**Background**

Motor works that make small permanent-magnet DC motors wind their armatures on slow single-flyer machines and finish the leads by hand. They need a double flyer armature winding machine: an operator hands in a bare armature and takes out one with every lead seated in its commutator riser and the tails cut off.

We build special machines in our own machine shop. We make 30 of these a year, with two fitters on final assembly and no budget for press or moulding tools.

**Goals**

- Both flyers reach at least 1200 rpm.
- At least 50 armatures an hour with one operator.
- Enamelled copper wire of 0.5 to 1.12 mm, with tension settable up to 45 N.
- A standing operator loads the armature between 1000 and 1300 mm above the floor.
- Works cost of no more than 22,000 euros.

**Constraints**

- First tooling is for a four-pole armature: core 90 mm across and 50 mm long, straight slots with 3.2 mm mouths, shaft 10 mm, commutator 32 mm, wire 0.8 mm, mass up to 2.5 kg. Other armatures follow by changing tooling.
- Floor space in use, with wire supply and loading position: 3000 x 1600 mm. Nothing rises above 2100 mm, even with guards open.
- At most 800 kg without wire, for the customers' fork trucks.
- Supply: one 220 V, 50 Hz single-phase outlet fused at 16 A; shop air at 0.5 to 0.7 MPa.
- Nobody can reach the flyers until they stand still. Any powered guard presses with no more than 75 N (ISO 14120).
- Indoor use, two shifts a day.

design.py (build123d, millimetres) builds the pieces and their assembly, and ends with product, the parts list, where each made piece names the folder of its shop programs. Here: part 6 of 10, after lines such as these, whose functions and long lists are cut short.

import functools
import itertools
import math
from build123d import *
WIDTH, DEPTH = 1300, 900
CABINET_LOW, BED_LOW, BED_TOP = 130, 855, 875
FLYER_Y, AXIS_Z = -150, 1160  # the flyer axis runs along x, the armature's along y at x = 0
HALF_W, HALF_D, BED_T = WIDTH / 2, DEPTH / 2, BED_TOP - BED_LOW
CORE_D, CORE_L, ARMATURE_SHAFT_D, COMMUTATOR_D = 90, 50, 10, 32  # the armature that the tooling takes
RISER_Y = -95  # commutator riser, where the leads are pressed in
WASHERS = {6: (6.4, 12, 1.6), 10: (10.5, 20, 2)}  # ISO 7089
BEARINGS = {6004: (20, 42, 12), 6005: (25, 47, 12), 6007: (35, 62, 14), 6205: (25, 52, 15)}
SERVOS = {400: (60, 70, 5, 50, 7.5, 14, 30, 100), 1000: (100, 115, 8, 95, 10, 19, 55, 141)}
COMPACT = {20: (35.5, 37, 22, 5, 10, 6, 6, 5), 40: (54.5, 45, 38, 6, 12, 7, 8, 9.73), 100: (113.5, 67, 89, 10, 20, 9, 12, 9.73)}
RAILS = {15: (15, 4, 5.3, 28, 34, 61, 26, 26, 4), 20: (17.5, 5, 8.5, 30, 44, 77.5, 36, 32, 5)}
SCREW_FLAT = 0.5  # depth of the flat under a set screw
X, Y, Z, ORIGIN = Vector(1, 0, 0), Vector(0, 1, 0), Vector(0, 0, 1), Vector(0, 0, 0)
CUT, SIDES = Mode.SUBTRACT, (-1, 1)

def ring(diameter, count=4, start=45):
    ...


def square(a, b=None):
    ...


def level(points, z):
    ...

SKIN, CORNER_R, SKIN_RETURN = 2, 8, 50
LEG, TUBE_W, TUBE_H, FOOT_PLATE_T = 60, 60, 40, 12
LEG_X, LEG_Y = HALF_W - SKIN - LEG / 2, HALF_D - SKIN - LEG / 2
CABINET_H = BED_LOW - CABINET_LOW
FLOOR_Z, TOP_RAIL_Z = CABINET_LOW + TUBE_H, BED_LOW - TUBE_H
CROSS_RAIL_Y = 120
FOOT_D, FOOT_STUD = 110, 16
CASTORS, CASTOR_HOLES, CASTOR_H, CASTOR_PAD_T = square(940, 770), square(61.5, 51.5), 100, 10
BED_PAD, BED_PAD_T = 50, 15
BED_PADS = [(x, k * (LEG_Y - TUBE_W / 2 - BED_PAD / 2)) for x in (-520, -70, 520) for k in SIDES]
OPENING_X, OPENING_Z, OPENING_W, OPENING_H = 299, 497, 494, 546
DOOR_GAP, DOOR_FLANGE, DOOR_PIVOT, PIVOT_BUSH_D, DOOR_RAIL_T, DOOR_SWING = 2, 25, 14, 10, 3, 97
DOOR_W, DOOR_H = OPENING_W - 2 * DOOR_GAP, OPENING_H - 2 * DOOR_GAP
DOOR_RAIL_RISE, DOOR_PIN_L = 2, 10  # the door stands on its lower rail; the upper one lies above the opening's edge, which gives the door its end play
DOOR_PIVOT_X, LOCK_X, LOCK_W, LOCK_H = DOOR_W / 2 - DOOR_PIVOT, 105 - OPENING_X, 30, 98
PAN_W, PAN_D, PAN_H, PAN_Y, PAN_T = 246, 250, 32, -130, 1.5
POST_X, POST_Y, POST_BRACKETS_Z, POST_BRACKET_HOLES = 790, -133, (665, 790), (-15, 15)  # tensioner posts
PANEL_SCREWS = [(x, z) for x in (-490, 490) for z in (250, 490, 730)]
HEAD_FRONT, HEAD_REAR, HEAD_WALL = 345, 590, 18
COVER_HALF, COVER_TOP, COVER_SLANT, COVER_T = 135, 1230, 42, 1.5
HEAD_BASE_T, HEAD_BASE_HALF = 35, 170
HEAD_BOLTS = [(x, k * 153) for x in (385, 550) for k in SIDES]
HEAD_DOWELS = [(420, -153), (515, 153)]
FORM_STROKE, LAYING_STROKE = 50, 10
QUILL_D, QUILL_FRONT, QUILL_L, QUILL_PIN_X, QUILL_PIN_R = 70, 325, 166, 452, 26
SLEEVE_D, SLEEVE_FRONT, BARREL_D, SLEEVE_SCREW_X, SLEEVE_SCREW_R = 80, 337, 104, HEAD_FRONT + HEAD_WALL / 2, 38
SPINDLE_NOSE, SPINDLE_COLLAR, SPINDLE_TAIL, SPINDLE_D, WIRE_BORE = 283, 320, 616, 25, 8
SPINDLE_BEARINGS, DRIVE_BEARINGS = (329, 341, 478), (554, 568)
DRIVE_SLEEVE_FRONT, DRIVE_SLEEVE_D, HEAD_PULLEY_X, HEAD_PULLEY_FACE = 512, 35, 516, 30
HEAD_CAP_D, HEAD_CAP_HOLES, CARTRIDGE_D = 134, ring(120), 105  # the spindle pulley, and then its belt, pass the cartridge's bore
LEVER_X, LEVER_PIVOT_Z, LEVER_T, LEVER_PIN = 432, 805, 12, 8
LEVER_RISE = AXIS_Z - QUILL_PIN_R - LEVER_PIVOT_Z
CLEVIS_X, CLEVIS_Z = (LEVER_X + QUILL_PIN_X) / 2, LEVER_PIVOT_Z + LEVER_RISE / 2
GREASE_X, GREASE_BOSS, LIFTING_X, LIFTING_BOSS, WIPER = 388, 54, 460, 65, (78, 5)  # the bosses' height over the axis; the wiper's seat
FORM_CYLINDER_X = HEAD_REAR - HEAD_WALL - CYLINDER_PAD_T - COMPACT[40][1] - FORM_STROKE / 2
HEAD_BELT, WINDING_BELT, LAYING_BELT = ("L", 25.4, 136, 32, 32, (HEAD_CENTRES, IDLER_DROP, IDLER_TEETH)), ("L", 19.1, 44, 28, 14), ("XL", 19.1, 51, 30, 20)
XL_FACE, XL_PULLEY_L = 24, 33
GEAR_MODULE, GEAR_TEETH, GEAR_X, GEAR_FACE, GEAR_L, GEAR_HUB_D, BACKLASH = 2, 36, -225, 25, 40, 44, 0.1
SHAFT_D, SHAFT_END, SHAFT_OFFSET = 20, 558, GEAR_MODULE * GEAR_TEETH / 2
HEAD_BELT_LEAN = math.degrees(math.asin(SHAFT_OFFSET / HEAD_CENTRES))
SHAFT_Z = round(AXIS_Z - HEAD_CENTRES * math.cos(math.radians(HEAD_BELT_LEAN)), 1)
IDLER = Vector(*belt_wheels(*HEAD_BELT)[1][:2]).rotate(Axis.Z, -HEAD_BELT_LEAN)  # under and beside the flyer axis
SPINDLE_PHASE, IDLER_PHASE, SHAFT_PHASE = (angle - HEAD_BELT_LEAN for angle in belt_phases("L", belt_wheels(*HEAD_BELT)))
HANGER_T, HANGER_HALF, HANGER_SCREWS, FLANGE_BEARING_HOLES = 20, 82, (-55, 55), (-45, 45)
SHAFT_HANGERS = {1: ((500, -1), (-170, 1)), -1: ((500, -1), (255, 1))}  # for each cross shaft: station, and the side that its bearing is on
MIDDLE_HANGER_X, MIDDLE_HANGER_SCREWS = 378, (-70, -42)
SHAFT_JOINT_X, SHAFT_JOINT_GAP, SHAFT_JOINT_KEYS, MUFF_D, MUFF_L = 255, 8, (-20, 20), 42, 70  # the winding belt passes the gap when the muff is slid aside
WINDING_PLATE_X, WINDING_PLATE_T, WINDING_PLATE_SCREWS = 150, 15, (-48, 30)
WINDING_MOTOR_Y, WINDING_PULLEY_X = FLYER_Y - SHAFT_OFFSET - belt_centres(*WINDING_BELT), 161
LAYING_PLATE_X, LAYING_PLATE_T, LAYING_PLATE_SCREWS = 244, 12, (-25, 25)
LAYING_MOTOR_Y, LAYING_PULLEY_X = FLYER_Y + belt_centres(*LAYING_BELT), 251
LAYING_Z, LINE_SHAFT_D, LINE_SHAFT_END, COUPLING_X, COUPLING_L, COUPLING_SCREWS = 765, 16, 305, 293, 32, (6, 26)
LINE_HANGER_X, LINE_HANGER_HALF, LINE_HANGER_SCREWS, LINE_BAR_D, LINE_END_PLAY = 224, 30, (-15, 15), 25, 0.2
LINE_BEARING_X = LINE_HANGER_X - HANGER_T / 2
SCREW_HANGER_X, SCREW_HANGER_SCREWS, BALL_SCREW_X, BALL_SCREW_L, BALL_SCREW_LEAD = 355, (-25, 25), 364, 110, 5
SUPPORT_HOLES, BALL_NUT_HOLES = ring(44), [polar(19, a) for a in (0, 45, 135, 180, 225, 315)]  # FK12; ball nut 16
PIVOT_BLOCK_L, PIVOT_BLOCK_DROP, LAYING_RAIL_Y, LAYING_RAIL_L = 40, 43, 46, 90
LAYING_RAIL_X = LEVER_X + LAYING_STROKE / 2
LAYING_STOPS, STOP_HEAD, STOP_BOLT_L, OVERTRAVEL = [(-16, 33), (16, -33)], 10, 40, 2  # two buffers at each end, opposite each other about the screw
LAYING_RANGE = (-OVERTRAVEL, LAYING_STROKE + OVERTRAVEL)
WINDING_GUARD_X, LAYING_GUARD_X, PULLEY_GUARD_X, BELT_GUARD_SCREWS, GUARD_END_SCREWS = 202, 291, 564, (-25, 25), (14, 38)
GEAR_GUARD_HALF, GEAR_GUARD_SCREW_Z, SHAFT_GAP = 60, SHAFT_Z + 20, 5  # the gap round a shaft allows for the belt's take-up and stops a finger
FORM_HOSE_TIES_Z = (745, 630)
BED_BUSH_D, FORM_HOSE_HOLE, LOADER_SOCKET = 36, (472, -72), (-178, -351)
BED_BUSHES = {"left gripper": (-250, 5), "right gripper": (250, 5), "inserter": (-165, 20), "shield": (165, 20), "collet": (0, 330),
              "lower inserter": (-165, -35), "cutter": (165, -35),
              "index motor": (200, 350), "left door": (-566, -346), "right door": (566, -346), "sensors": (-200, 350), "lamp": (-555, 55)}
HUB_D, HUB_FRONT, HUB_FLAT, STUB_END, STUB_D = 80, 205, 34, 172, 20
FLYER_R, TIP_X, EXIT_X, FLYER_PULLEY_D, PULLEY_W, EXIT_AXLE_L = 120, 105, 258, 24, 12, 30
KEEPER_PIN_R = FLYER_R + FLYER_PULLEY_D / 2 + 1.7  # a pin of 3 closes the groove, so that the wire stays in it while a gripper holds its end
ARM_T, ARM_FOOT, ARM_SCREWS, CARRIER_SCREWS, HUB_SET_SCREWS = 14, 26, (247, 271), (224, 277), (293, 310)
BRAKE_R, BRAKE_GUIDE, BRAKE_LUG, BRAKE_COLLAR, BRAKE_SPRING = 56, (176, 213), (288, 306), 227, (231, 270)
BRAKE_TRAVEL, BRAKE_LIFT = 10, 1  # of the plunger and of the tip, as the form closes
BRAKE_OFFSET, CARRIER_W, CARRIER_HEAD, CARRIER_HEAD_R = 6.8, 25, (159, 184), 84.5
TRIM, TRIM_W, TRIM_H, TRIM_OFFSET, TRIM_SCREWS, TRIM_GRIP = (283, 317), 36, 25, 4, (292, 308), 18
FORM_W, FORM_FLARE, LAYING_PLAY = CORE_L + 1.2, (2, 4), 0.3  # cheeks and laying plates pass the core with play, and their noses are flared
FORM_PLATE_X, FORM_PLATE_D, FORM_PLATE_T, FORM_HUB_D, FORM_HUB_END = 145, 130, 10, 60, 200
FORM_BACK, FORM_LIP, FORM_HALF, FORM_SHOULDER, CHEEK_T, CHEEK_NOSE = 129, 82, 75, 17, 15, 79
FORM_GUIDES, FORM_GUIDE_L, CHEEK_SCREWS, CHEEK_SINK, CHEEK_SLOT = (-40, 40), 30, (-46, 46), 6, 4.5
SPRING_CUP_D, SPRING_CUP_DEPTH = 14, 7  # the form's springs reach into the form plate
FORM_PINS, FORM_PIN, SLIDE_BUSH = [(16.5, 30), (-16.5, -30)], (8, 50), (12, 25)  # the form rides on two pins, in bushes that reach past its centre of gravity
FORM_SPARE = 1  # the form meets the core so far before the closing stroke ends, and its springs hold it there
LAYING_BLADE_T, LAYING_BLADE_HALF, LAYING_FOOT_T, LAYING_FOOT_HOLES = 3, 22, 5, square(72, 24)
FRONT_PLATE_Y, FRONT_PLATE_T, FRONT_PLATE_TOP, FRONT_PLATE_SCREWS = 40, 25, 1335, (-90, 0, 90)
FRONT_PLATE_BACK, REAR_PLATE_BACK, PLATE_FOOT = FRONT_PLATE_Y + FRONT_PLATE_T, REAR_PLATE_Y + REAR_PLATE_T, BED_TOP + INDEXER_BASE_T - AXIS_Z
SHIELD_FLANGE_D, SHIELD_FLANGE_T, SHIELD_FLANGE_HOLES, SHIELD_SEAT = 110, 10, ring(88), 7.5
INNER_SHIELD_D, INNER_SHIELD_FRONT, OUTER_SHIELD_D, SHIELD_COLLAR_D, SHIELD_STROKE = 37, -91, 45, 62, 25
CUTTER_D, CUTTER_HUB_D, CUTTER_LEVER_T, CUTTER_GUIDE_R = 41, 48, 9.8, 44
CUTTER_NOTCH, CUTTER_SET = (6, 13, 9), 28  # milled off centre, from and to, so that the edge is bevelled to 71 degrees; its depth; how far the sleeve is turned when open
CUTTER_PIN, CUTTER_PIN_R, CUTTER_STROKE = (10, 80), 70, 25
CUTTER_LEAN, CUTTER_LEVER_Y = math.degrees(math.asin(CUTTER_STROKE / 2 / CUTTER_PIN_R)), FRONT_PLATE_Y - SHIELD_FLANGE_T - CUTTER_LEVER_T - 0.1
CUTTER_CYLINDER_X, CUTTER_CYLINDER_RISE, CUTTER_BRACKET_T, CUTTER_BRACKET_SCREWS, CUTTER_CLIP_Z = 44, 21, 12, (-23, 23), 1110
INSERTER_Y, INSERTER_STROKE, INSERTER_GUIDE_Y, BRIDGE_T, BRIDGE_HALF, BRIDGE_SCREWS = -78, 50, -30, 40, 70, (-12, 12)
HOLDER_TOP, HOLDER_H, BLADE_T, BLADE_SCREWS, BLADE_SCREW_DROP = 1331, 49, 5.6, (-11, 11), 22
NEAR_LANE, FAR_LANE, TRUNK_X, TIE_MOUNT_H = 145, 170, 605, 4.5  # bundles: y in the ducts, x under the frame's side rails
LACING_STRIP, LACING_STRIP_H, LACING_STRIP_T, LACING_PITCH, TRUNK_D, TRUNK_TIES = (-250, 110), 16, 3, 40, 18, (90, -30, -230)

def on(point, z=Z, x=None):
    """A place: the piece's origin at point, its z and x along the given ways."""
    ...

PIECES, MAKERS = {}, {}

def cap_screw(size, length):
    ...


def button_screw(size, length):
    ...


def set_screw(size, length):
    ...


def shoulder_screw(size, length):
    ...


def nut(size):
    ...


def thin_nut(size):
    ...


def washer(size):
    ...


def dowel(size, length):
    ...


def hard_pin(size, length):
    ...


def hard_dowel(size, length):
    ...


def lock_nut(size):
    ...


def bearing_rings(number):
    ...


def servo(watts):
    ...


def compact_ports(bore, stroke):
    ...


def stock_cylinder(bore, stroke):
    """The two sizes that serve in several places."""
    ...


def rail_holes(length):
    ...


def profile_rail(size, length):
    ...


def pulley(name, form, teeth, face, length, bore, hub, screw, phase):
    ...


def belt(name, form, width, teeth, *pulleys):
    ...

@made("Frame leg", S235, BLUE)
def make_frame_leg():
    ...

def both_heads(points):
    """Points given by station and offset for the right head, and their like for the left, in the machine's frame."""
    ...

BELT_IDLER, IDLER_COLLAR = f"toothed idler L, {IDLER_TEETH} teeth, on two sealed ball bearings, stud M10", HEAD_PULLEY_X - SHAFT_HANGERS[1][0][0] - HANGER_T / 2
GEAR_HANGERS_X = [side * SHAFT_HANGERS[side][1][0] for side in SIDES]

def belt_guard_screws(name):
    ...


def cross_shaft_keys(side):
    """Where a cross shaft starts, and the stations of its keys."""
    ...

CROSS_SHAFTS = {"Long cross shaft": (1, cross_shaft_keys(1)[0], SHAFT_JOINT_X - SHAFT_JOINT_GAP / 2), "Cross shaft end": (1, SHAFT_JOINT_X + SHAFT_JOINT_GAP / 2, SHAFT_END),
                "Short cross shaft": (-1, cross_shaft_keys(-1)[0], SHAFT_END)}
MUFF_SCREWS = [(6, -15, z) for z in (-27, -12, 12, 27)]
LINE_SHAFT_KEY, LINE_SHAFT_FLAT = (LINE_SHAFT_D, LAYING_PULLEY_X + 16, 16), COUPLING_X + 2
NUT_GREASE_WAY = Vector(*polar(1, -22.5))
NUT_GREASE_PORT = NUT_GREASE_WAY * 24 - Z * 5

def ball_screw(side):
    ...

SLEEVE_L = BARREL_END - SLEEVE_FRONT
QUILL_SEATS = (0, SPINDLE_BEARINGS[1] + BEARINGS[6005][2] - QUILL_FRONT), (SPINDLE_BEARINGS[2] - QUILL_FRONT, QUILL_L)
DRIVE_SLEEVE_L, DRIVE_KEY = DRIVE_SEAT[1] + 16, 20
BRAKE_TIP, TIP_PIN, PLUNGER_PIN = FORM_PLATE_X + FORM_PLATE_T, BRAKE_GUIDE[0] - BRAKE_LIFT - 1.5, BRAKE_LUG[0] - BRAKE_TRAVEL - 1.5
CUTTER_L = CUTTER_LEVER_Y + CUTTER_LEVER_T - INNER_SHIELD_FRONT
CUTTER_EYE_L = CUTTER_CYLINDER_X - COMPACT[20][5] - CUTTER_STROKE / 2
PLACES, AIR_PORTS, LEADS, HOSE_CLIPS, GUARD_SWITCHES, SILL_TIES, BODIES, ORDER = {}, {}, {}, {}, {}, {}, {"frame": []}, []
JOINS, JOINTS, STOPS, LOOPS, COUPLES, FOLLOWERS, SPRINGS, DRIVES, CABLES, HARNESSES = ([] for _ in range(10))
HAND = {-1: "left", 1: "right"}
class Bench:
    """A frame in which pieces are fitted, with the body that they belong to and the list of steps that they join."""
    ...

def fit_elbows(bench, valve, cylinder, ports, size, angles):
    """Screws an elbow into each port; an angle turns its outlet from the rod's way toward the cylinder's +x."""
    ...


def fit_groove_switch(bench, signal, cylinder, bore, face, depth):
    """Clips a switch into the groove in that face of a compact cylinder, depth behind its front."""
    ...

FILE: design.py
def copies(piece):
    return [place * MAKERS[piece]() for place in PLACES[piece]]


machine = Bench()
closing = machine.aside()  # lids and panes that go on when the wiring is in


def by_door(side, end):
    """The way in through a door's opening."""
    return [(side * OPENING_X, end * y, OPENING_Z) for y in (HALF_D - 120, HALF_D + 100)]


def fit_cabinet():
    shop = machine.aside()
    legs = dict(zip(square(2), shop.fit_all("Frame leg", [Pos(x, y, CABINET_LOW + FOOT_PLATE_T) for x, y in square(2 * LEG_X, 2 * LEG_Y)])))
    long, short, cross = {}, {}, {}
    for row, z in enumerate((FLOOR_Z - TUBE_H / 2, TOP_RAIL_Z + TUBE_H / 2)):  # MIG fillets all round
        for side in SIDES:
            long[row, side] = shop.fit("Long frame rail", on((LEG / 2 - LEG_X, side * LEG_Y, z), X, Y * -side), Y * side, 70, weld=[legs[k, side] for k in SIDES])
            short[row, side] = shop.fit("Short frame rail", on((side * LEG_X, LEG / 2 - LEG_Y, z), Y, X * -side), X * side, 70, weld=[legs[side, k] for k in SIDES])
        cross[row] = shop.fit("Long frame rail", on((LEG / 2 - LEG_X, CROSS_RAIL_Y, z), X), Z, 50, weld=[short[row, k] for k in SIDES])
        if not row:
            floor = shop.fit("Cabinet floor", Pos(0, 0, FLOOR_Z), Z, CABINET_H, weld=[cross[0], *long.values(), *short.values()])
    for (i, k), leg in legs.items():
        shop.fit("Foot plate", Pos(i * LEG_X, k * LEG_Y, CABINET_LOW), -Z, weld=leg)
    for x, y in CASTORS:
        shop.fit("Castor pad", Pos(x, y, CABINET_LOW - CASTOR_PAD_T), -Z, weld=long[0, math.copysign(1, y)])
    for x, y in BED_PADS:
        shop.fit("Bed pad", Pos(x, y, BED_LOW - BED_PAD_T), Z, weld=long[1, math.copysign(1, y)])
    for side in SIDES:
        shop.fit("Mullion", Pos(0, side * (HALF_D - SKIN - TUBE_H / 2), FLOOR_Z), Y * side, weld=[long[0, side], long[1, side]])
        shop.fit("Side bar", on((side * (HALF_W - SKIN), POST_Y, (TOP_RAIL_Z + FLOOR_Z) / 2), X * -side, Y * -side), X * side, weld=[short[0, side], short[1, side]])
        shop.fit("Panel bar", on((side * PANEL_SCREWS[-1][0], CROSS_RAIL_Y, (TOP_RAIL_Z + FLOOR_Z + SKIN) / 2), -Y), -Y, weld=[floor, cross[1]])
        shop.fit("Lacing strip", Pos(side * (TRUNK_X + (TRUNK_D + LACING_STRIP_T) / 2), 0, TOP_RAIL_Z), -Z, weld=short[1, side])
    for side, piece in ((-1, "Left skin"), (1, "Right skin")):  # the skins are stitch-welded from inside
        shop.fit(piece, on((side * (HALF_W - SKIN / 2) - SKIN / 2, 0, 0), X), X * side, weld=[short[0, side], short[1, side]])
    for side in SIDES:
        face = shop.at(Rot(0, 0, 90 + 90 * side) * Pos(0, -HALF_D, 0))
        skin = face.fit("Door skin", Pos(0, 0, CABINET_LOW), -Y, 60, weld=[long[0, side], long[1, side]])
        for up in SIDES:
            face.fit_all("Door rail", [on((k * OPENING_X, 0, OPENING_Z - up * OPENING_H / 2 + DOOR_RAIL_RISE * (up < 0)), Z * up, X * up) for k in SIDES], Y, 130, weld=skin)
    shop.fit_all(nut(FOOT_STUD), [on((x, y, CABINET_LOW), -Z) for x, y in square(2 * LEG_X, 2 * LEG_Y)], -Z)
    shop.fit_all("Levelling foot", [Pos(x, y, 0) for x, y in square(2 * LEG_X, 2 * LEG_Y)], -Z, 70)
    for x, y in CASTORS:
        castor = shop.at(Pos(x, y, CABINET_LOW - CASTOR_PAD_T) * Rot(0, 0, 180 * (x > 0)))
        castor.unit(("Castor fork", "Castor wheel"), Location(), ("frame", "frame"), -Z, 20, on((30, 0, 37.5 - CASTOR_H), Y))
        castor.screws(cap_screw(8, 12), level(CASTOR_HOLES, -3), -Z)
    machine.bring("cabinet", shop, Z, 50)


def fit_cabinet_doors():
    through_pan = [(-55, y, z) for y, z in ((PAN_Y + 75, OPENING_Z), (PAN_Y + 75, TOP_RAIL_Z), (PAN_Y - 40, TOP_RAIL_Z), (PAN_Y - 40, BED_TOP + 80), (-HALF_D, BED_TOP + 80))]
    for end, turn in (("front", 0), ("rear", 180)):
        for side in SIDES:
            name = f"{end} {HAND[side if end == 'front' else -side]} door"
            opening = machine.at(Rot(0, 0, turn) * Pos(side * OPENING_X, -HALF_D, OPENING_Z))
            leaf = opening.at(body=name)
            bushed = leaf.aside()
            door = bushed.fit("Cabinet door", on(ORIGIN, Z * side, X * side))
            for up in SIDES:
                bushed.fit("Pivot bush", on((side * DOOR_PIVOT_X, DOOR_PIVOT, up * DOOR_H / 2), Z * up, Y), Z * up, 10, snap=door)
            opening.bring(name, bushed, -Y, 40)
            beside_panel = [opening.point((side * x, y, -30)) for x, y in ((240, 60), (300, 115), (300, 700))] * (end == "rear")
            inside = opening.reached(opening.point((0, 60, -30)), *beside_panel, *through_pan)
            for up in SIDES:
                inside.screws(shoulder_screw(8, DOOR_PIN_L), [(side * DOOR_PIVOT_X, DOOR_PIVOT, up * (OPENING_H / 2 - DOOR_PIN_L) + DOOR_RAIL_RISE * (up > 0))], Z * -up)
            lock = leaf.fit("Door lock body", Pos(side * LOCK_X, 0, 0), -Y, 25, clamp=door)
            cam = inside.fit("Door lock cam", on((side * LOCK_X, 0, 0), Z * side, X * side), Y, 35, body=name + " lock")
            opening.joint(name, "hinge", name, (side * DOOR_PIVOT_X, DOOR_PIVOT, 0), Z * side, (0, DOOR_SWING), after={name + " lock": 90}, holds_by="hand")
            leaf.joint(name + " lock", "hinge", name + " lock", (side * LOCK_X, 10, 0), Y, (0, 90), holds_by=[cam, lock])
    machine.step([scrap := machine.put("Scrap pan", Pos(0, PAN_Y, BED_TOP))], path=[[0, 0, PAN_H + 6], [0, -DEPTH / 2, 0]])
    JOINS.append([scrap, "Bed plate-1", "rests"])


def head_frame(side):
    """x runs outward along the flyer axis, z is the height over the floor; the left head is the right one turned half round."""
    return Pos(0, FLYER_Y, 0) * Rot(0, 0, 90 - 90 * side)


def fit_pulley(bench, name, sizes, station, travel, hub_way=1):
    """Slides a pulley onto a shaft along z, and sets its screw."""
    _, _, face, length, bore, _, screw, _ = sizes
    rim = bench.at(on((0, 0, station), Z * hub_way, X * hub_way))
    wheel = rim.fit(pulley(name, *sizes), Location(), Z * hub_way, travel)
    rim.screws(set_screw(screw, 6), [(bore / 2 + 6, 0, (face + length) / 2)], X, 2)
    return wheel


def fit_servo(bench, watts, body, plugs, *wheel):
    """Gives a servo its pulley and bolts it with its flange on z = 0; plugs is the angle by which its case is turned."""
    _, circle, screw, _, flange, _, reach, _ = SERVOS[watts]
    motor = bench.aside()
    pair = motor.unit(servo(watts), Rot(0, 0, plugs), ("frame", body), None, 0, Rot(0, 0, -plugs))
    driver = fit_pulley(motor.at(body=body), body.capitalize() + " pulley", *wheel)
    bench.bring(body, motor, -Z, reach + 10)
    bench.screws(cap_screw(screw, {400: 16, 1000: 30}[watts]), level(ring(circle), -flange), -Z)
    bench.joint(body, "hinge", body, ORIGIN, Z)
    return pair, driver


def fit_belt(bench, name, sizes, place, follows, drive, wheels):
    band = bench.step([bench.put(belt(name, *sizes), place, "frame")], in_place="wound")[0]
    COUPLES.append({"follows": follows, "drive": drive, "between": wheels, "belt": band})


def fit_belt_guard(bench, name, travel, way=-Y):
    bench.fit(name, Location(), way, travel)
    bench.screws(button_screw(5, 10), belt_guard_screws(name), -Z)


def fit_line_shaft(bed):
    """It runs in two ball bearings of its own, so that the couplings carry torque only."""
    built = bed.aside()
    shaft = built.fit("Line shaft", on((0, FLYER_Y, LAYING_Z), X, -Z), body="laying screws")
    for side in SIDES:
        end = built.at(head_frame(side))
        press_inner_rings(fit_bearings(end.at(on((0, 0, LAYING_Z), X)), 6004, [LINE_BEARING_X], ("laying screws", "frame"), Z, 100), shaft)
        end.fit("Line hanger", Pos(LINE_HANGER_X, 0, BED_LOW), X, 100)
    bed.bring("line shaft", built, -Z, 150)
    bed.screws(cap_screw(10, 30), level(both_heads([(LINE_HANGER_X, y) for y in LINE_HANGER_SCREWS]), BED_TOP - 11), Z)
    return shaft


def fit_laying_stops(under, face, tip, name):
    """Two stop bolts, locked in the hanger's face at that station."""
    out, bolts = X * math.copysign(1, tip - face), []
    for number, (y, z) in enumerate(LAYING_STOPS, 1):
        stop = under.at(on((face, y, LAYING_Z + z), out)).aside()
        bolts.append(stop.fit("Stop bolt", Pos(0, 0, abs(tip - face))))
        stop.fit(thin_nut(8), Location(), -Z, 25)
        under.bring(f"{name} stop {number}", stop, out, 25)
    return bolts[0]


def fit_laying_motor(bed, line, shaft):
    """Plate, pulley and guard go onto the line shaft's overhung end."""
    bed.fit("Laying motor plate", Pos(LAYING_PLATE_X, LAYING_MOTOR_Y, BED_LOW), X, LINE_SHAFT_END - LAYING_PLATE_X + LAYING_PLATE_T)
    bed.screws(cap_screw(6, 25), [(LAYING_PLATE_X, LAYING_MOTOR_Y + y, BED_TOP - 7) for y in LAYING_PLATE_SCREWS], Z)
    line.key(LINE_SHAFT_D, LINE_SHAFT_KEY[2], LINE_SHAFT_KEY[1], shaft)
    driven = fit_pulley(line, "Laying shaft pulley", ("XL", LAYING_BELT[3], XL_FACE, XL_PULLEY_L, LINE_SHAFT_D, 28, 4, -90), LAYING_PULLEY_X + 2, 70)
    flange = LAYING_PLATE_X - LAYING_PLATE_T / 2
    motor = bed.at(on((flange, LAYING_MOTOR_Y, LAYING_Z), X, Z))
    pair, driver = fit_servo(motor, 400, "laying motor", 90, ("XL", LAYING_BELT[4], XL_FACE, XL_PULLEY_L, 14, 26, 4, 90 + 180 / LAYING_BELT[4]), LAYING_PULLEY_X + 2 + XL_FACE - flange, 30, -1)
    fit_belt(line, "Laying belt", LAYING_BELT, Pos(0, 0, LAYING_PULLEY_X + 2 + XL_FACE / 2) * Rot(0, 0, 90), "laying motor", "laying screws", [driver, driven])
    fit_belt_guard(bed.at(on((LAYING_GUARD_X, FLYER_Y, LAYING_Z), Z, Y)), "Laying belt guard", LINE_SHAFT_END - LAYING_PLATE_X + LAYING_PLATE_T)
    DRIVES.append({"joint": "laying", "by": pair, "rated": 2100, "peak": 6300, "speed": 100, "brake": False})


def fit_winding_motor(bench, driven):
    """The plate is threaded onto the long cross shaft; the guard parts at the shaft."""
    bench.fit("Winding motor plate", Pos(WINDING_PLATE_X, WINDING_MOTOR_Y, BED_LOW), -X, WINDING_PLATE_X + WINDING_PLATE_T - GEAR_X)
    flange = WINDING_PLATE_X - WINDING_PLATE_T / 2
    motor = bench.at(on((flange, WINDING_MOTOR_Y, SHAFT_Z), X, -Z))
    pair, driver = fit_servo(motor, 1000, "winding motor", -90, ("L", WINDING_BELT[4], 24, 35, 19, 35, 6, -90), WINDING_PULLEY_X - flange, 45)
    fit_belt(bench, "Winding belt", WINDING_BELT, on((WINDING_PULLEY_X + 12, FLYER_Y - SHAFT_OFFSET, SHAFT_Z), X, -Y), "winding motor", "right cross shaft", [driver, driven])
    for name, way in (("Winding belt guard", -X), ("Winding guard end", X)):
        fit_belt_guard(bench.at(on((WINDING_GUARD_X, FLYER_Y - SHAFT_OFFSET, SHAFT_Z), Z, Y)), name, 150, way)
    DRIVES.append({"joint": "flyers", "by": pair, "rated": 6, "peak": 18, "speed": 9000, "brake": False})


def fit_idler(seat, name):
    """The hanger's face lies on z = 0."""
    _, wheel = seat.unit(("Idler stud", "Idler wheel"), Location(), ("frame", name), Z, 40, Pos(0, 0, IDLER_COLLAR))
    seat.fit(washer(10), on((0, 0, -HANGER_T), -Z), -Z, 20)
    seat.fit(nut(10), on((0, 0, -HANGER_T - WASHERS[10][2]), -Z), -Z, 20)
    seat.joint(name, "hinge", name, (0, 0, IDLER_COLLAR + HEAD_PULLEY_FACE / 2), Z)
    return wheel


def fit_bed():
    bed = machine.aside()
    plate = bed.fit("Bed plate", Pos(0, 0, BED_LOW))
    # laying: one servo turns a right-hand and a left-hand ball screw, which shift the two lever pivots
    line = bed.at(on((0, FLYER_Y, LAYING_Z), X, -Z), "laying screws")
    machine.joint("laying screws", "hinge", "laying screws", (0, FLYER_Y, LAYING_Z), X)
    fit_laying_motor(bed, line, fit_line_shaft(bed))
    slides = {}
    for side in (1, -1):
        name, slide = HAND[side] + " pivot", "laying" if side > 0 else "left laying"
        under = bed.at(head_frame(side))
        axis = under.at(on((0, 0, LAYING_Z), X))
        coupling = under.at(on((COUPLING_X, 0, LAYING_Z), X, -Z), "laying screws")
        coupling.fit("Shaft coupling", Location(), Z, 20)
        support, seat = axis.aside(), SCREW_HANGER_X - HANGER_T / 2
        support.fit("Screw hanger", on((0, BED_LOW - LAYING_Z, SCREW_HANGER_X), Y, Z))
        support.unit(("Screw support housing", "Screw support rings"), Pos(0, 0, seat), ("frame", "laying screws"), -Z, 25, Pos(0, 0, BALL_SCREW_X - 31 - seat))
        support.screws(cap_screw(4, 18), level(SUPPORT_HOLES, seat - 10), -Z)
        under.bring(name + " support", support, -Z, 150)
        under.screws(cap_screw(10, 30), [(SCREW_HANGER_X, y, BED_TOP - 11) for y in SCREW_HANGER_SCREWS], Z)
        inner_stop = fit_laying_stops(under, SCREW_HANGER_X + HANGER_T / 2, LEVER_X - PIVOT_BLOCK_L / 2 + LAYING_RANGE[0], HAND[side] + " inner")
        screw, ball_nut = axis.unit(ball_screw(side), Pos(0, 0, BALL_SCREW_X), ("laying screws", name), Z, 60, Pos(0, 0, LEVER_X - PIVOT_BLOCK_L / 2 - BALL_SCREW_X))
        coupling.screws(set_screw(5, 6), [(11 - SCREW_FLAT, 0, z) for z in COUPLING_SCREWS], X, 2)
        for k in SIDES:
            rail, carriage = profile_rail(15, LAYING_RAIL_L)
            under.fit(rail, on((LAYING_RAIL_X, k * LAYING_RAIL_Y, BED_LOW), -Z), -Z, 150)
            under.screws(cap_screw(4, 18), [(LAYING_RAIL_X + x, k * LAYING_RAIL_Y, BED_LOW - RAILS[15][0] + RAILS[15][2]) for x in rail_holes(LAYING_RAIL_L)], -Z)
            under.fit(carriage, on((LEVER_X, k * LAYING_RAIL_Y, BED_LOW), -Z), X, LAYING_RAIL_L, name)
        pivot = under.fit("Pivot block", Pos(LEVER_X, 0, LAYING_Z), X, 80, name)
        flange = LEVER_X - PIVOT_BLOCK_L / 2 - 10
        for u, v in BALL_NUT_HOLES:  # sideways in between the stop bolts
            beside = [axis.point((math.copysign(100, u), v - drop, flange - 21)) for drop in (0, 200)]
            axis.at(body=name).reached(*beside).screws(cap_screw(5, 20), [(u, v, flange)], -Z)
        under.at(body=name).screws(cap_screw(4, 18), [(LEVER_X + u, k * LAYING_RAIL_Y + v, BED_LOW - RAILS[15][3] - 12) for k in SIDES for u, v in square(26)], -Z)
        axis.fit("Grease nipple", on(NUT_GREASE_PORT + Z * (LEVER_X - PIVOT_BLOCK_L / 2), NUT_GREASE_WAY, Z), NUT_GREASE_WAY, 10, name)
        under.joint(slide, "slide", name, (LEVER_X, 0, LAYING_Z), X, LAYING_RANGE)
        STOPS.append({"joint": slide, "at": LAYING_RANGE[0], "between": [pivot, inner_stop]})
        slides[side] = slide, pivot
        COUPLES.append({"follows": "laying screws", "drive": slide, "ratio": -360 / BALL_SCREW_LEAD, "between": [screw, ball_nut], "unit": True} if side > 0 else
                       {"follows": slide, "drive": "laying screws", "ratio": -BALL_SCREW_LEAD / 360, "between": [ball_nut, screw], "unit": True})
    # winding: one servo, two cross shafts that a pair of gears turns against each other
    gears, lower_pulleys = {}, {}
    for side in (1, -1):
        name, (start, keys) = HAND[side] + " cross shaft", cross_shaft_keys(side)
        built, hangers = bed.at(head_frame(side)).aside(), {}
        axis = built.at(on((0, -SHAFT_OFFSET, SHAFT_Z), X, -Z))
        turning = axis.at(body=name)
        shaft = end = turning.fit("Long cross shaft" if side > 0 else "Short cross shaft", Pos(0, 0, start))
        if side > 0:
            turning.key(SHAFT_D, 25, keys[2], shaft)
            driven = fit_pulley(turning, "Winding shaft pulley", ("L", WINDING_BELT[3], 24, 35, SHAFT_D, 36, 6, 90), WINDING_PULLEY_X, SHAFT_END - WINDING_PULLEY_X + 5)
            fit_winding_motor(Bench(steps=built.steps), driven)
            turning.key(SHAFT_D, 25, keys[3], shaft)
            outer = turning.aside()
            end = outer.fit("Cross shaft end", Pos(0, 0, CROSS_SHAFTS["Cross shaft end"][1]))
            outer.key(SHAFT_D, 25, keys[4], end)
            turning.fit("Muff coupling", Pos(0, 0, SHAFT_JOINT_X), Z, MUFF_L, clamp=[shaft, end])
            turning.bring("cross shaft end", outer, Z, MUFF_L)
            turning.at(Pos(0, 0, SHAFT_JOINT_X)).screws(cap_screw(5, 16), MUFF_SCREWS, X, 12)
        outer_hanger, gear_hanger = SHAFT_HANGERS[side]
        for x, way, piece, out in [(MIDDLE_HANGER_X, 1, "Middle hanger", Z)] * (side > 0) + [(*outer_hanger, "Shaft hanger", Z), (*gear_hanger, "Gear hanger", -Z)]:
            seat = axis.at(on((0, 0, x + way * HANGER_T / 2), Z * way))
            mounted = built.aside()
            hangers[piece], face = mounted.fit(piece, Pos(x, 0, BED_LOW)), Bench(seat.frame, steps=mounted.steps)
            face.unit(("Flange bearing housing", "Flange bearing insert"), Location(), ("frame", name), Z, 20)
            face.screws(cap_screw(10, 30), [(u, 0, 11) for u in FLANGE_BEARING_HOLES], Z)
            axis.bring(f"{HAND[side]} {piece.lower()}", mounted, out, 200)
            seat.at(body=name).screws(set_screw(6, 6), [(SHAFT_D / 2 + 6, 0, 29.5)], X)
        outer_stop = fit_laying_stops(built, outer_hanger[0] - HANGER_T / 2, LEVER_X + PIVOT_BLOCK_L / 2 + LAYING_RANGE[1], HAND[side] + " outer")
        STOPS.append({"joint": slides[side][0], "at": LAYING_RANGE[1], "between": [slides[side][1], outer_stop]})
        for hold, z in zip(("clip", "lower clip"), FORM_HOSE_TIES_Z):
            edge = built.at(on((SHAFT_HANGERS[side][0][0], -HANGER_HALF, z), -Y, Z))
            mount = edge.fit("Tie mount", Location(), Z, 20, glue=hangers["Shaft hanger"])
            HOSE_CLIPS.setdefault(HAND[side] + " form", {})[hold] = {"tie": mount, "at": edge.point((0, 0, TIE_MOUNT_H + 7)), "along": [0, 0, -1]}
        turning.key(SHAFT_D, 25, keys[0], shaft)
        gear = turning.at(Pos(0, 0, start))
        gears[side] = gear.fit("Steel gear" if side > 0 else "Nylon gear", Location(), -Z, GEAR_L + 5)
        gear.screws(set_screw(6, 6), [(SHAFT_D / 2 + 6, 0, (GEAR_FACE + GEAR_L) / 2)], X, 6)
        turning.key(SHAFT_D, 25, keys[1], end)
        wheel = fit_pulley(turning, "Cross shaft pulley", ("L", HEAD_BELT[4], HEAD_PULLEY_FACE, 42, SHAFT_D, 36, 6, SHAFT_PHASE), HEAD_PULLEY_X, 50)
        lower_pulleys[side] = wheel, fit_idler(built.at(on((HEAD_PULLEY_X - IDLER_COLLAR, IDLER.Y, AXIS_Z - IDLER.X), X, -Z)), HAND[side] + " idler")
        axis.joint(name, "hinge", name, (0, 0, SHAFT_HANGERS[side][0][0] - HANGER_T), Z)
        bed.bring(name, built, path=[[0, -5 * side, 0], [0, 0, -260]])
        bed.screws(cap_screw(10, 30), [(side * x, FLYER_Y + y, BED_TOP - 11) for x, _ in SHAFT_HANGERS[side] for y in HANGER_SCREWS], Z)
    bed.screws(cap_screw(10, 30), [(MIDDLE_HANGER_X, FLYER_Y + y, BED_TOP - 11) for y in MIDDLE_HANGER_SCREWS], Z)
    bed.screws(cap_screw(8, 30), [(WINDING_PLATE_X, WINDING_MOTOR_Y + y, BED_TOP - 9) for y in WINDING_PLATE_SCREWS], Z)
    for k in SIDES:
        bed.fit("Gear guard", on((sum(GEAR_HANGERS_X) / 2, FLYER_Y, SHAFT_Z), Z, X * k), Y * k, HANGER_HALF + 10)
        bed.screws(button_screw(5, 10), [(x, FLYER_Y + k * (HANGER_HALF + PAN_T), GEAR_GUARD_SCREW_Z) for x in GEAR_HANGERS_X], Y * k)
    COUPLES.append({"follows": "left cross shaft", "drive": "right cross shaft", "ratio": 1, "between": [gears[-1], gears[1]]})
    machine.bring("bed", bed, Z, 300)
    machine.screws(cap_screw(10, 25), level(BED_PADS, BED_TOP - 11), Z)
    machine.fit_all("Bed bush", [Pos(x, y, BED_TOP) for x, y in BED_BUSHES.values()], Z, 25, press=plate)
    machine.fit("Loader socket", Pos(*LOADER_SOCKET, BED_TOP), Z, 15)
    return lower_pulleys


def fit_bearings(bench, number, stations, bodies, way, travel):
    """Ball bearings on the z axis; bodies are those of the inner and the outer ring."""
    return [bench.unit(bearing_rings(number), Pos(0, 0, z), bodies, way, travel) for z in stations]


def press_inner_rings(bearings, shaft):
    """The ring that turns under the load is a press fit on its k5 seat."""
    JOINS.extend([inner, shaft, "press"] for inner, _ in bearings)


def fit_head(side, lower_pulley, idler):
    hand = HAND[side]
    quill, flyer, sleeve, lever, rod = (f"{hand} {name}" for name in ("quill", "flyer", "drive sleeve", "lever", "form rod"))
    spin = "flyers" if side > 0 else flyer
    site = machine.at(head_frame(side))
    head = site.aside()
    axis, belt_axis = head.at(on((0, 0, AXIS_Z), X)), head.at(on((0, 0, AXIS_Z), X, -Z), sleeve)
    housing = head.fit("Head housing", Pos(HEAD_FRONT, 0, AXIS_Z))
    liner = axis.fit("Quill sleeve", Pos(0, 0, SLEEVE_FRONT), -Z, SLEEVE_L + 12, press=housing)
    head.screws(set_screw(6, 25), [(SLEEVE_SCREW_X, 0, AXIS_Z + SLEEVE_SCREW_R + 25)], Z, 10)
    axis.fit("Quill wiper", Pos(0, 0, SLEEVE_FRONT), -Z, 15, press=liner)
    head.fit("Grease nipple", Pos(GREASE_X, 0, AXIS_Z + GREASE_BOSS), Z, 20)
    keyed, housed = belt_axis.aside(), axis.aside()
    drive_sleeve = keyed.fit("Drive sleeve", Pos(0, 0, DRIVE_SLEEVE_FRONT))
    keyed.key(DRIVE_SLEEVE_D, 25, DRIVE_SLEEVE_FRONT + DRIVE_KEY, drive_sleeve)
    upper_pulley = keyed.fit(pulley("Spindle pulley", "L", HEAD_BELT[3], HEAD_PULLEY_FACE, HEAD_PULLEY_FACE, DRIVE_SLEEVE_D, 0, 0, SPINDLE_PHASE), Pos(0, 0, HEAD_PULLEY_X), Z, 90)
    keyed.fit("Drive spacer", Pos(0, 0, HEAD_PULLEY_X + HEAD_PULLEY_FACE), Z, 60)
    shell = housed.fit("Drive cartridge", Pos(0, 0, HEAD_REAR))
    press_inner_rings(fit_bearings(housed, 6007, DRIVE_BEARINGS[::-1], (sleeve, "frame"), -Z, 40), drive_sleeve)
    housed.fit("Drive circlip", Pos(0, 0, DRIVE_BEARINGS[0] - 2), -Z, 15, snap=shell)
    keyed.bring(hand + " drive cartridge", housed, Z, 55)
    keyed.fit(lock_nut(35), Pos(0, 0, DRIVE_BEARINGS[1] + BEARINGS[6007][2]), Z, 20)
    axis.bring(sleeve, keyed, Z, 110)
    axis.screws(cap_screw(6, 20), level(HEAD_CAP_HOLES, HEAD_REAR + 7), Z)

    arm_to_rear = on((0, 0, AXIS_Z), X, Y * side)
    cartridge = head.aside()
    fixed, turning = cartridge.at(on((0, 0, AXIS_Z), X), quill), cartridge.at(arm_to_rear, flyer)
    barrel = fixed.fit("Quill", Pos(0, 0, QUILL_FRONT))
    fixed.fit(hard_dowel(LEVER_PIN, 32), on((-16, -QUILL_PIN_R, QUILL_PIN_X), X), X, 50, press=barrel)
    fit_bearings(fixed, 6005, SPINDLE_BEARINGS[1::-1], (flyer, quill), -Z, 35)
    spindle = turning.fit("Flyer spindle", Pos(0, 0, SPINDLE_NOSE), -Z, SPINDLE_TAIL - QUILL_FRONT + 5)
    turning.fit("Spindle spacer", Pos(0, 0, QUILL_FRONT + QUILL_SEATS[0][1]), Z, 270)
    fit_bearings(fixed, 6005, SPINDLE_BEARINGS[2:], (flyer, quill), Z, 150)
    turning.fit(lock_nut(25), Pos(0, 0, SPINDLE_BEARINGS[2] + BEARINGS[6005][2]), Z, 140)
    turning.fit("Wire eyelet", Pos(0, 0, SPINDLE_TAIL), Z, 12, glue=spindle)
    axis.bring(quill, cartridge, -Z, 300)

    pushing = head.at(on((FORM_CYLINDER_X, 0, CLEVIS_Z), -X, -Y)).aside()
    cylinder = pushing.unit(stock_cylinder(40, FORM_STROKE // 2), Location(), ("frame", rod), None, 0)
    clevis = pushing.fit("Lever clevis", on((0, 0, FORM_CYLINDER_X - CLEVIS_X), -Z, Y), Z, 15, rod)
    fit_elbows(pushing, hand + " form", cylinder[0], compact_ports(40, FORM_STROKE / 2), COMPACT[40][-1], (45, 28))
    for state, depth in (("shut", 22.5), ("open", 22.5 + FORM_STROKE / 2)):
        fit_groove_switch(pushing, f"{hand} form {state}", cylinder[0], 40, Y, depth)
    head.bring(hand + " form cylinder", pushing, path=[head.way(X * -40), head.way(Z * 95), head.way(Y * 200)])
    head.screws(cap_screw(6, 25), [(HEAD_REAR - 7, y, CLEVIS_Z + z) for y, z in square(COMPACT[40][2])], X)
    up = Vector(QUILL_PIN_X - LEVER_X, 0, LEVER_RISE).normalized()
    rocker = head.at(on((LEVER_X, 0, LEVER_PIVOT_Z), -Y, up.cross(-Y)), lever).aside()
    fork = rocker.fit("Form lever")
    rocker.fit("Lever bush", Pos(0, 0, -LEVER_T / 2), Z, 15, press=fork)
    head.bring(lever, rocker, -up, 290)
    head.fit(hard_dowel(LEVER_PIN, 32), on((CLEVIS_X, -16, CLEVIS_Z), Y), -Y, 40, rod, press=clevis)
    site.bring(hand + " head", head, Z, 100)
    site.fit_all(dowel(8, 50), [Pos(x, y, BED_TOP + HEAD_BASE_T - 50) for x, y in HEAD_DOWELS], Z, 55, press=housing)
    site.screws(cap_screw(12, 40), level(HEAD_BOLTS, BED_TOP + HEAD_BASE_T - 13), Z)
    site.reached(*by_door(side, -1)).fit(dowel(LEVER_PIN, 50), on((LEVER_X, -25, LEVER_PIVOT_Z), Y), Y * -side, 110, hand + " pivot", press=f"Pivot block-{1 if side > 0 else 2}")
    band = belt_axis.put(belt("Spindle belt", *HEAD_BELT), Pos(0, 0, HEAD_PULLEY_X + HEAD_PULLEY_FACE / 2) * Rot(0, 0, -HEAD_BELT_LEAN), "frame")
    site.step([band], in_place="wound")  # hung in the housing before cartridge and cylinder go in, now led through the bed
    fit_belt_guard(site.at(on((PULLEY_GUARD_X, -SHAFT_OFFSET, SHAFT_Z), Z, Y)).reached(*[(x, y, z - 130) for x, y, z in by_door(side, -1)]), "Spindle belt guard", 300, -Z)

    site.cylinder(hand + " form", cylinder, rod, (FORM_CYLINDER_X, 0, CLEVIS_Z), -X, (0, FORM_STROKE / 2), 754, 75)
    site.at(body=hand + " pivot").joint(lever, "hinge", lever, (LEVER_X, 0, LEVER_PIVOT_Z), Y)
    site.joint(quill, "slide", quill, (QUILL_PIN_X, 0, AXIS_Z), -X, (LAYING_RANGE[0], FORM_STROKE + LAYING_RANGE[1]))
    site.at(body=quill).joint(spin, "hinge", flyer, (SPINDLE_BEARINGS[1], 0, AXIS_Z), X)
    site.joint(sleeve, "hinge", sleeve, (DRIVE_BEARINGS[1], 0, AXIS_Z), X)
    for body, at in ((rod, (CLEVIS_X, 0, CLEVIS_Z)), (quill, (QUILL_PIN_X, 0, AXIS_Z - QUILL_PIN_R))):
        LOOPS.append({"between": [lever, body], "at": site.point(at), "axis": site.way(Y), "type": "slot", "along": site.way(up)})
    train = [(spin, spindle, drive_sleeve, sleeve, {"ratio": 1}), (sleeve, upper_pulley, lower_pulley, hand + " cross shaft", {"belt": band})]
    for near, near_copy, far_copy, far, words in train:
        COUPLES.append({"follows": far, "drive": near, "between": [far_copy, near_copy], **words} if side > 0 else {"follows": near, "drive": far, "between": [near_copy, far_copy], **words})
    COUPLES.append({"follows": hand + " idler", "drive": hand + " cross shaft", "between": [idler, lower_pulley], "belt": band})
    fit_flyer(hand, site.at(arm_to_rear, flyer), spindle, housing)
    site.fit("Head cover", Pos(HEAD_FRONT, 0, AXIS_Z), Z, 330)
    for k in SIDES:
        site.screws(button_screw(5, 10), [(x, k * COVER_HALF, BED_TOP + HEAD_BASE_T + 12) for x in (HEAD_FRONT + HEAD_WALL / 2, HEAD_REAR - HEAD_WALL / 2)], Y * k)

def fit_flyer(hand, nose, spindle, housing):
    mount, form, brake, lift = (f"{hand} {name}" for name in ("form plate", "form yield", "form brake", "brake tip"))
    nose.key(SPINDLE_D, 25, (SPINDLE_NOSE + SPINDLE_COLLAR) / 2, spindle)
    flyer, exit_r = nose.aside(), FLYER_PULLEY_D / 2 - 2
    hub = flyer.fit("Flyer hub", Pos(0, 0, STUB_END))
    flyer.fit("Flyer pulley", on((exit_r, 0, EXIT_X), Y), X, 45)
    flyer.screws(shoulder_screw(6, EXIT_AXLE_L), [(exit_r, PULLEY_W / 2 - EXIT_AXLE_L, EXIT_X)], -Y, 15)
    arm = flyer.fit("Flyer arm", Pos(0, PULLEY_W / 2, TIP_X), X, 20)
    flyer.screws(cap_screw(6, 40), [(HUB_FLAT + ARM_FOOT, (PULLEY_W + ARM_T) / 2, x) for x in ARM_SCREWS], X)
    flyer.fit(dowel(3, 20), on((KEEPER_PIN_R, 1 - PULLEY_W / 2, TIP_X), Y), -Y, 20, press=arm)
    flyer.fit("Flyer pulley", on((FLYER_R, 0, TIP_X), Y), -Y, 20)
    flyer.screws(shoulder_screw(6, PULLEY_W), [(FLYER_R, -PULLEY_W / 2, TIP_X)], -Y)
    beside = flyer.at(Pos(-BRAKE_R, -BRAKE_OFFSET, 0))
    carrier = beside.fit("Brake carrier", Location(), -X, 20)
    beside.screws(cap_screw(6, 20), [(BRAKE_R - HUB_FLAT - 8, 0, x) for x in CARRIER_SCREWS], -X)
    lifter = beside.fit("Lift spring", Pos(0, 0, BRAKE_GUIDE[1]), Z, 100)
    tip = beside.fit("Brake tip rod", Pos(0, 0, BRAKE_TIP), Z, 160, lift)
    spring = beside.fit("Brake spring", Pos(0, 0, BRAKE_SPRING[0]), Z, 85, lift)
    plunger = beside.fit("Brake plunger", Pos(0, 0, BRAKE_SPRING[1]), Z, 45, brake)
    for body, rod, station, guide, travel in ((brake, plunger, PLUNGER_PIN, BRAKE_LUG, BRAKE_TRAVEL), (lift, tip, TIP_PIN, BRAKE_GUIDE, BRAKE_LIFT)):
        pin = beside.fit(dowel(3, 20), on((0, -10, station), Y), Y, 25, body, press=rod)
        beside.joint(body, "slide", body, (0, 0, guide[0]), Z, (-OVERTRAVEL * (body == brake), travel))
        STOPS.append({"joint": body, "at": travel, "between": [pin, carrier]})
    FOLLOWERS.append({"joint": brake, "between": [plunger, housing], "toward": 1})
    SPRINGS.append({"copy": spring, "from": [lift, beside.point((0, 0, BRAKE_SPRING[0]))], "to": [brake, beside.point((0, 0, BRAKE_SPRING[1]))]})
    SPRINGS.append({"copy": lifter, "from": [flyer.body, beside.point((0, 0, BRAKE_GUIDE[1]))], "to": [lift, beside.point((0, 0, BRAKE_COLLAR))]})
    flyer.fit("Trim weight", Pos(HUB_FLAT, TRIM_OFFSET, 0), X, 20)
    flyer.screws(cap_screw(6, 30), [(HUB_FLAT + TRIM_GRIP, TRIM_OFFSET, x) for x in TRIM_SCREWS], X, TRIM_H - TRIM_GRIP)

    hub_parts = flyer.at(body=mount).aside()
    plate = hub_parts.fit("Form plate", Pos(0, 0, FORM_PLATE_X))
    press_inner_rings(fit_bearings(hub_parts, 6004, (STUB_END + BEARINGS[6004][2], STUB_END), (flyer.body, mount), -Z, 60), hub)
    hub_parts.fit("Form circlip", Pos(0, 0, STUB_END - 1.75), -Z, 35, snap=plate)
    blades = hub_parts.fit_all("Laying plate", [Rot(0, 0, turn) * Pos(FORM_W / 2 + LAYING_PLAY, 0, FORM_PLATE_X) for turn in (0, 180)], -Z, 20)
    hub_parts.screws(cap_screw(4, 14), level(LAYING_FOOT_HOLES, FORM_PLATE_X + FORM_PLATE_T), Z)
    hub_parts.fit_all(hard_pin(*FORM_PIN), [Pos(x, y, FORM_PLATE_X + FORM_PLATE_T - FORM_PIN[1]) for x, y in FORM_PINS], -Z, 20, press=plate)
    flyer.bring(mount, hub_parts, -Z, 60)
    flyer.fit("Stub washer", Pos(0, 0, STUB_END - 2), -Z, 100)
    flyer.screws(cap_screw(6, 16), [(0, 0, STUB_END - 2)], -Z)
    flyer.joint(mount, "hinge", mount, (0, 0, STUB_END + BEARINGS[6004][2]), Z, holds_by=[tip, plate])
    STOPS.append({"joint": lift, "at": 0, "between": [tip, plate]})

    shaped, floor = flyer.at(body=form).aside(), FORM_PLATE_X + FORM_PLATE_T - FORM_GUIDE_L
    wedge = shaped.fit("Winding form", Pos(0, 0, FORM_BACK))
    shaped.fit_all("Slide bush", [Pos(x, y, FORM_BACK - SLIDE_BUSH[1]) for x, y in FORM_PINS], Z, 30, press=wedge)
    for turn in (0, 180):
        flank = shaped.at(Rot(0, 0, turn) * Pos(FORM_W / 2, 0, FORM_BACK))
        cheek = flank.fit("Form cheek", Location(), X, 20)
        flank.screws(cap_screw(5, 20), [(CHEEK_T - CHEEK_SINK, y, -FORM_SHOULDER) for y in CHEEK_SCREWS], X)
    for y in FORM_GUIDES:
        SPRINGS.append({"copy": shaped.fit("Form spring", Pos(0, y, floor), Z, 15), "from": [form, flyer.point((0, y, floor))], "to": [mount, flyer.point((0, y, FORM_PLATE_X + SPRING_CUP_DEPTH))]})
    flyer.bring(form, shaped, -Z, 70)
    guides = flyer.at(body=form).screws(shoulder_screw(10, FORM_GUIDE_L), [(0, y, FORM_PLATE_X + FORM_PLATE_T) for y in FORM_GUIDES], Z)
    flyer.at(body=mount).joint(form, "slide", form, (*FORM_PINS[0], FORM_BACK - SLIDE_BUSH[1] / 2), Z, (0, FORM_SPARE + LAYING_STROKE))
    STOPS.extend([{"joint": form, "at": 0, "between": [guides[0], plate]}, {"joint": form, "at": FORM_SPARE + LAYING_STROKE, "between": [cheek, blades[1]]}])
    nose.bring(flyer.body, flyer, path=[nose.way(Z * -40), [0, 0, 250]])
    nose.screws(set_screw(8, 10), [(0, SCREW_FLAT - SPINDLE_D / 2 - 10, x) for x in HUB_SET_SCREWS], -Y, 25)


def fit_cutter_cylinder(unit):
    """A cylinder behind the front plate swings the cutter's lever by a pin through the plate."""
    drive = unit.at(on((CUTTER_CYLINDER_X, FRONT_PLATE_BACK + CUTTER_CYLINDER_RISE, AXIS_Z + CUTTER_PIN_R), -X, Y)).aside()
    drive.fit("Cutter bracket")
    pair = drive.unit(stock_cylinder(20, CUTTER_STROKE), Location(), ("frame", "cutter rod"), -Z, 15)
    drive.screws(cap_screw(5, 25), level(square(COMPACT[20][2]), CUTTER_BRACKET_T), Z)
    drive.fit("Cutter eye", on((0, 0, COMPACT[20][5] + CUTTER_EYE_L), -Z), Z, 25, "cutter rod")
    fit_elbows(drive, "cutter", pair[0], compact_ports(20, CUTTER_STROKE), COMPACT[20][-1], (125, 150))
    fit_groove_switch(drive, "cutter open", pair[0], 20, X, 41)
    unit.bring("cutter cylinder", drive, Z, 150)
    unit.screws(cap_screw(5, 25), [(CUTTER_CYLINDER_X - CUTTER_BRACKET_T / 2, FRONT_PLATE_Y + 12, AXIS_Z + CUTTER_PIN_R + z) for z in CUTTER_BRACKET_SCREWS], -Y, 12)
    drive.cylinder("cutter", pair, "cutter rod", ORIGIN, Z, (0, CUTTER_STROKE), 188, 200)


def fit_cutter_sleeve(axis):
    knife = axis.at(body="cutter sleeve").aside()
    sleeve = knife.fit("Cutter sleeve", Pos(0, 0, INNER_SHIELD_FRONT) * Rot(0, 0, CUTTER_SET))
    arm = knife.at(Pos(0, 0, CUTTER_LEVER_Y) * Rot(0, 0, CUTTER_LEAN))
    lever = arm.fit("Cutter lever", Location(), -Z, CUTTER_L + 5, press=sleeve)
    arm.screws(set_screw(4, 6), [(CUTTER_HUB_D / 2 + 6, 0, CUTTER_LEVER_T / 2)], X, 2)
    arm.fit(hard_pin(*CUTTER_PIN), Pos(0, CUTTER_PIN_R, 0), Z, 20, press=lever)
    axis.bring(knife.body, knife, -Z, CUTTER_L + 5)
    axis.screws(shoulder_screw(8, 10), [(0, CUTTER_GUIDE_R, FRONT_PLATE_Y - SHIELD_FLANGE_T - 10)], -Z)
    axis.joint(knife.body, "hinge", knife.body, (0, 0, INNER_SHIELD_FRONT + CUTTER_L / 2), Z)
    pin = arm.point((0, CUTTER_PIN_R, FRONT_PLATE_BACK + CUTTER_CYLINDER_RISE - CUTTER_LEVER_Y))
    LOOPS.append({"between": ["cutter rod", knife.body], "at": pin, "axis": axis.way(Z), "type": "slot", "along": axis.way(Y)})


def build_inserter(press, name, bridge, thick, stroke, cylinder, ports):
    """An inserter as it stands over the work. ports is the side of its elbows along x, and their angles."""
    ram, top, guide = press.at(body=name), FRONT_PLATE_TOP + thick, INSERTER_GUIDE_Y - INSERTER_Y
    seat = press.fit(bridge, Pos(0, 0, FRONT_PLATE_TOP))
    press.fit("Guide bush", Pos(0, guide, FRONT_PLATE_TOP), -Z, 30, press=seat)
    pair = press.unit(cylinder, on((0, 0, top), -Z, Y * -ports[0]), ("frame", name), Z, 15)
    press.screws(cap_screw(6, thick), level(square(COMPACT[40][2]), FRONT_PLATE_TOP + 12), -Z)
    fit_elbows(press, name, pair[0], compact_ports(40, stroke), COMPACT[40][-1], ports[1:])
    ram.fit(name.capitalize() + " spacer", on((0, 0, top - COMPACT[40][5]), -Z), -Z, 50)
    holder = ram.fit("Blade holder", Pos(0, 0, HOLDER_TOP), -Z, 20)
    ram.screws(cap_screw(8, 40), [(0, 0, HOLDER_TOP - HOLDER_H + 19)], -Z)
    ram.fit(dowel(12, 120), Pos(0, guide, HOLDER_TOP - 35), Z, 80, press=holder)
    ram.fit("Inserter blade", Pos(0, RISER_Y - INSERTER_Y, AXIS_Z + COMMUTATOR_D / 2 + INSERTER_STROKE), -Y, 20)
    ram.screws(cap_screw(5, 16), [(x, RISER_Y - BLADE_T / 2 - INSERTER_Y, HOLDER_TOP - BLADE_SCREW_DROP) for x in BLADE_SCREWS], -Y)
    press.cylinder(name, pair, name, (0, 0, top), -Z, (0, stroke), 754, 250)
    return pair[0]
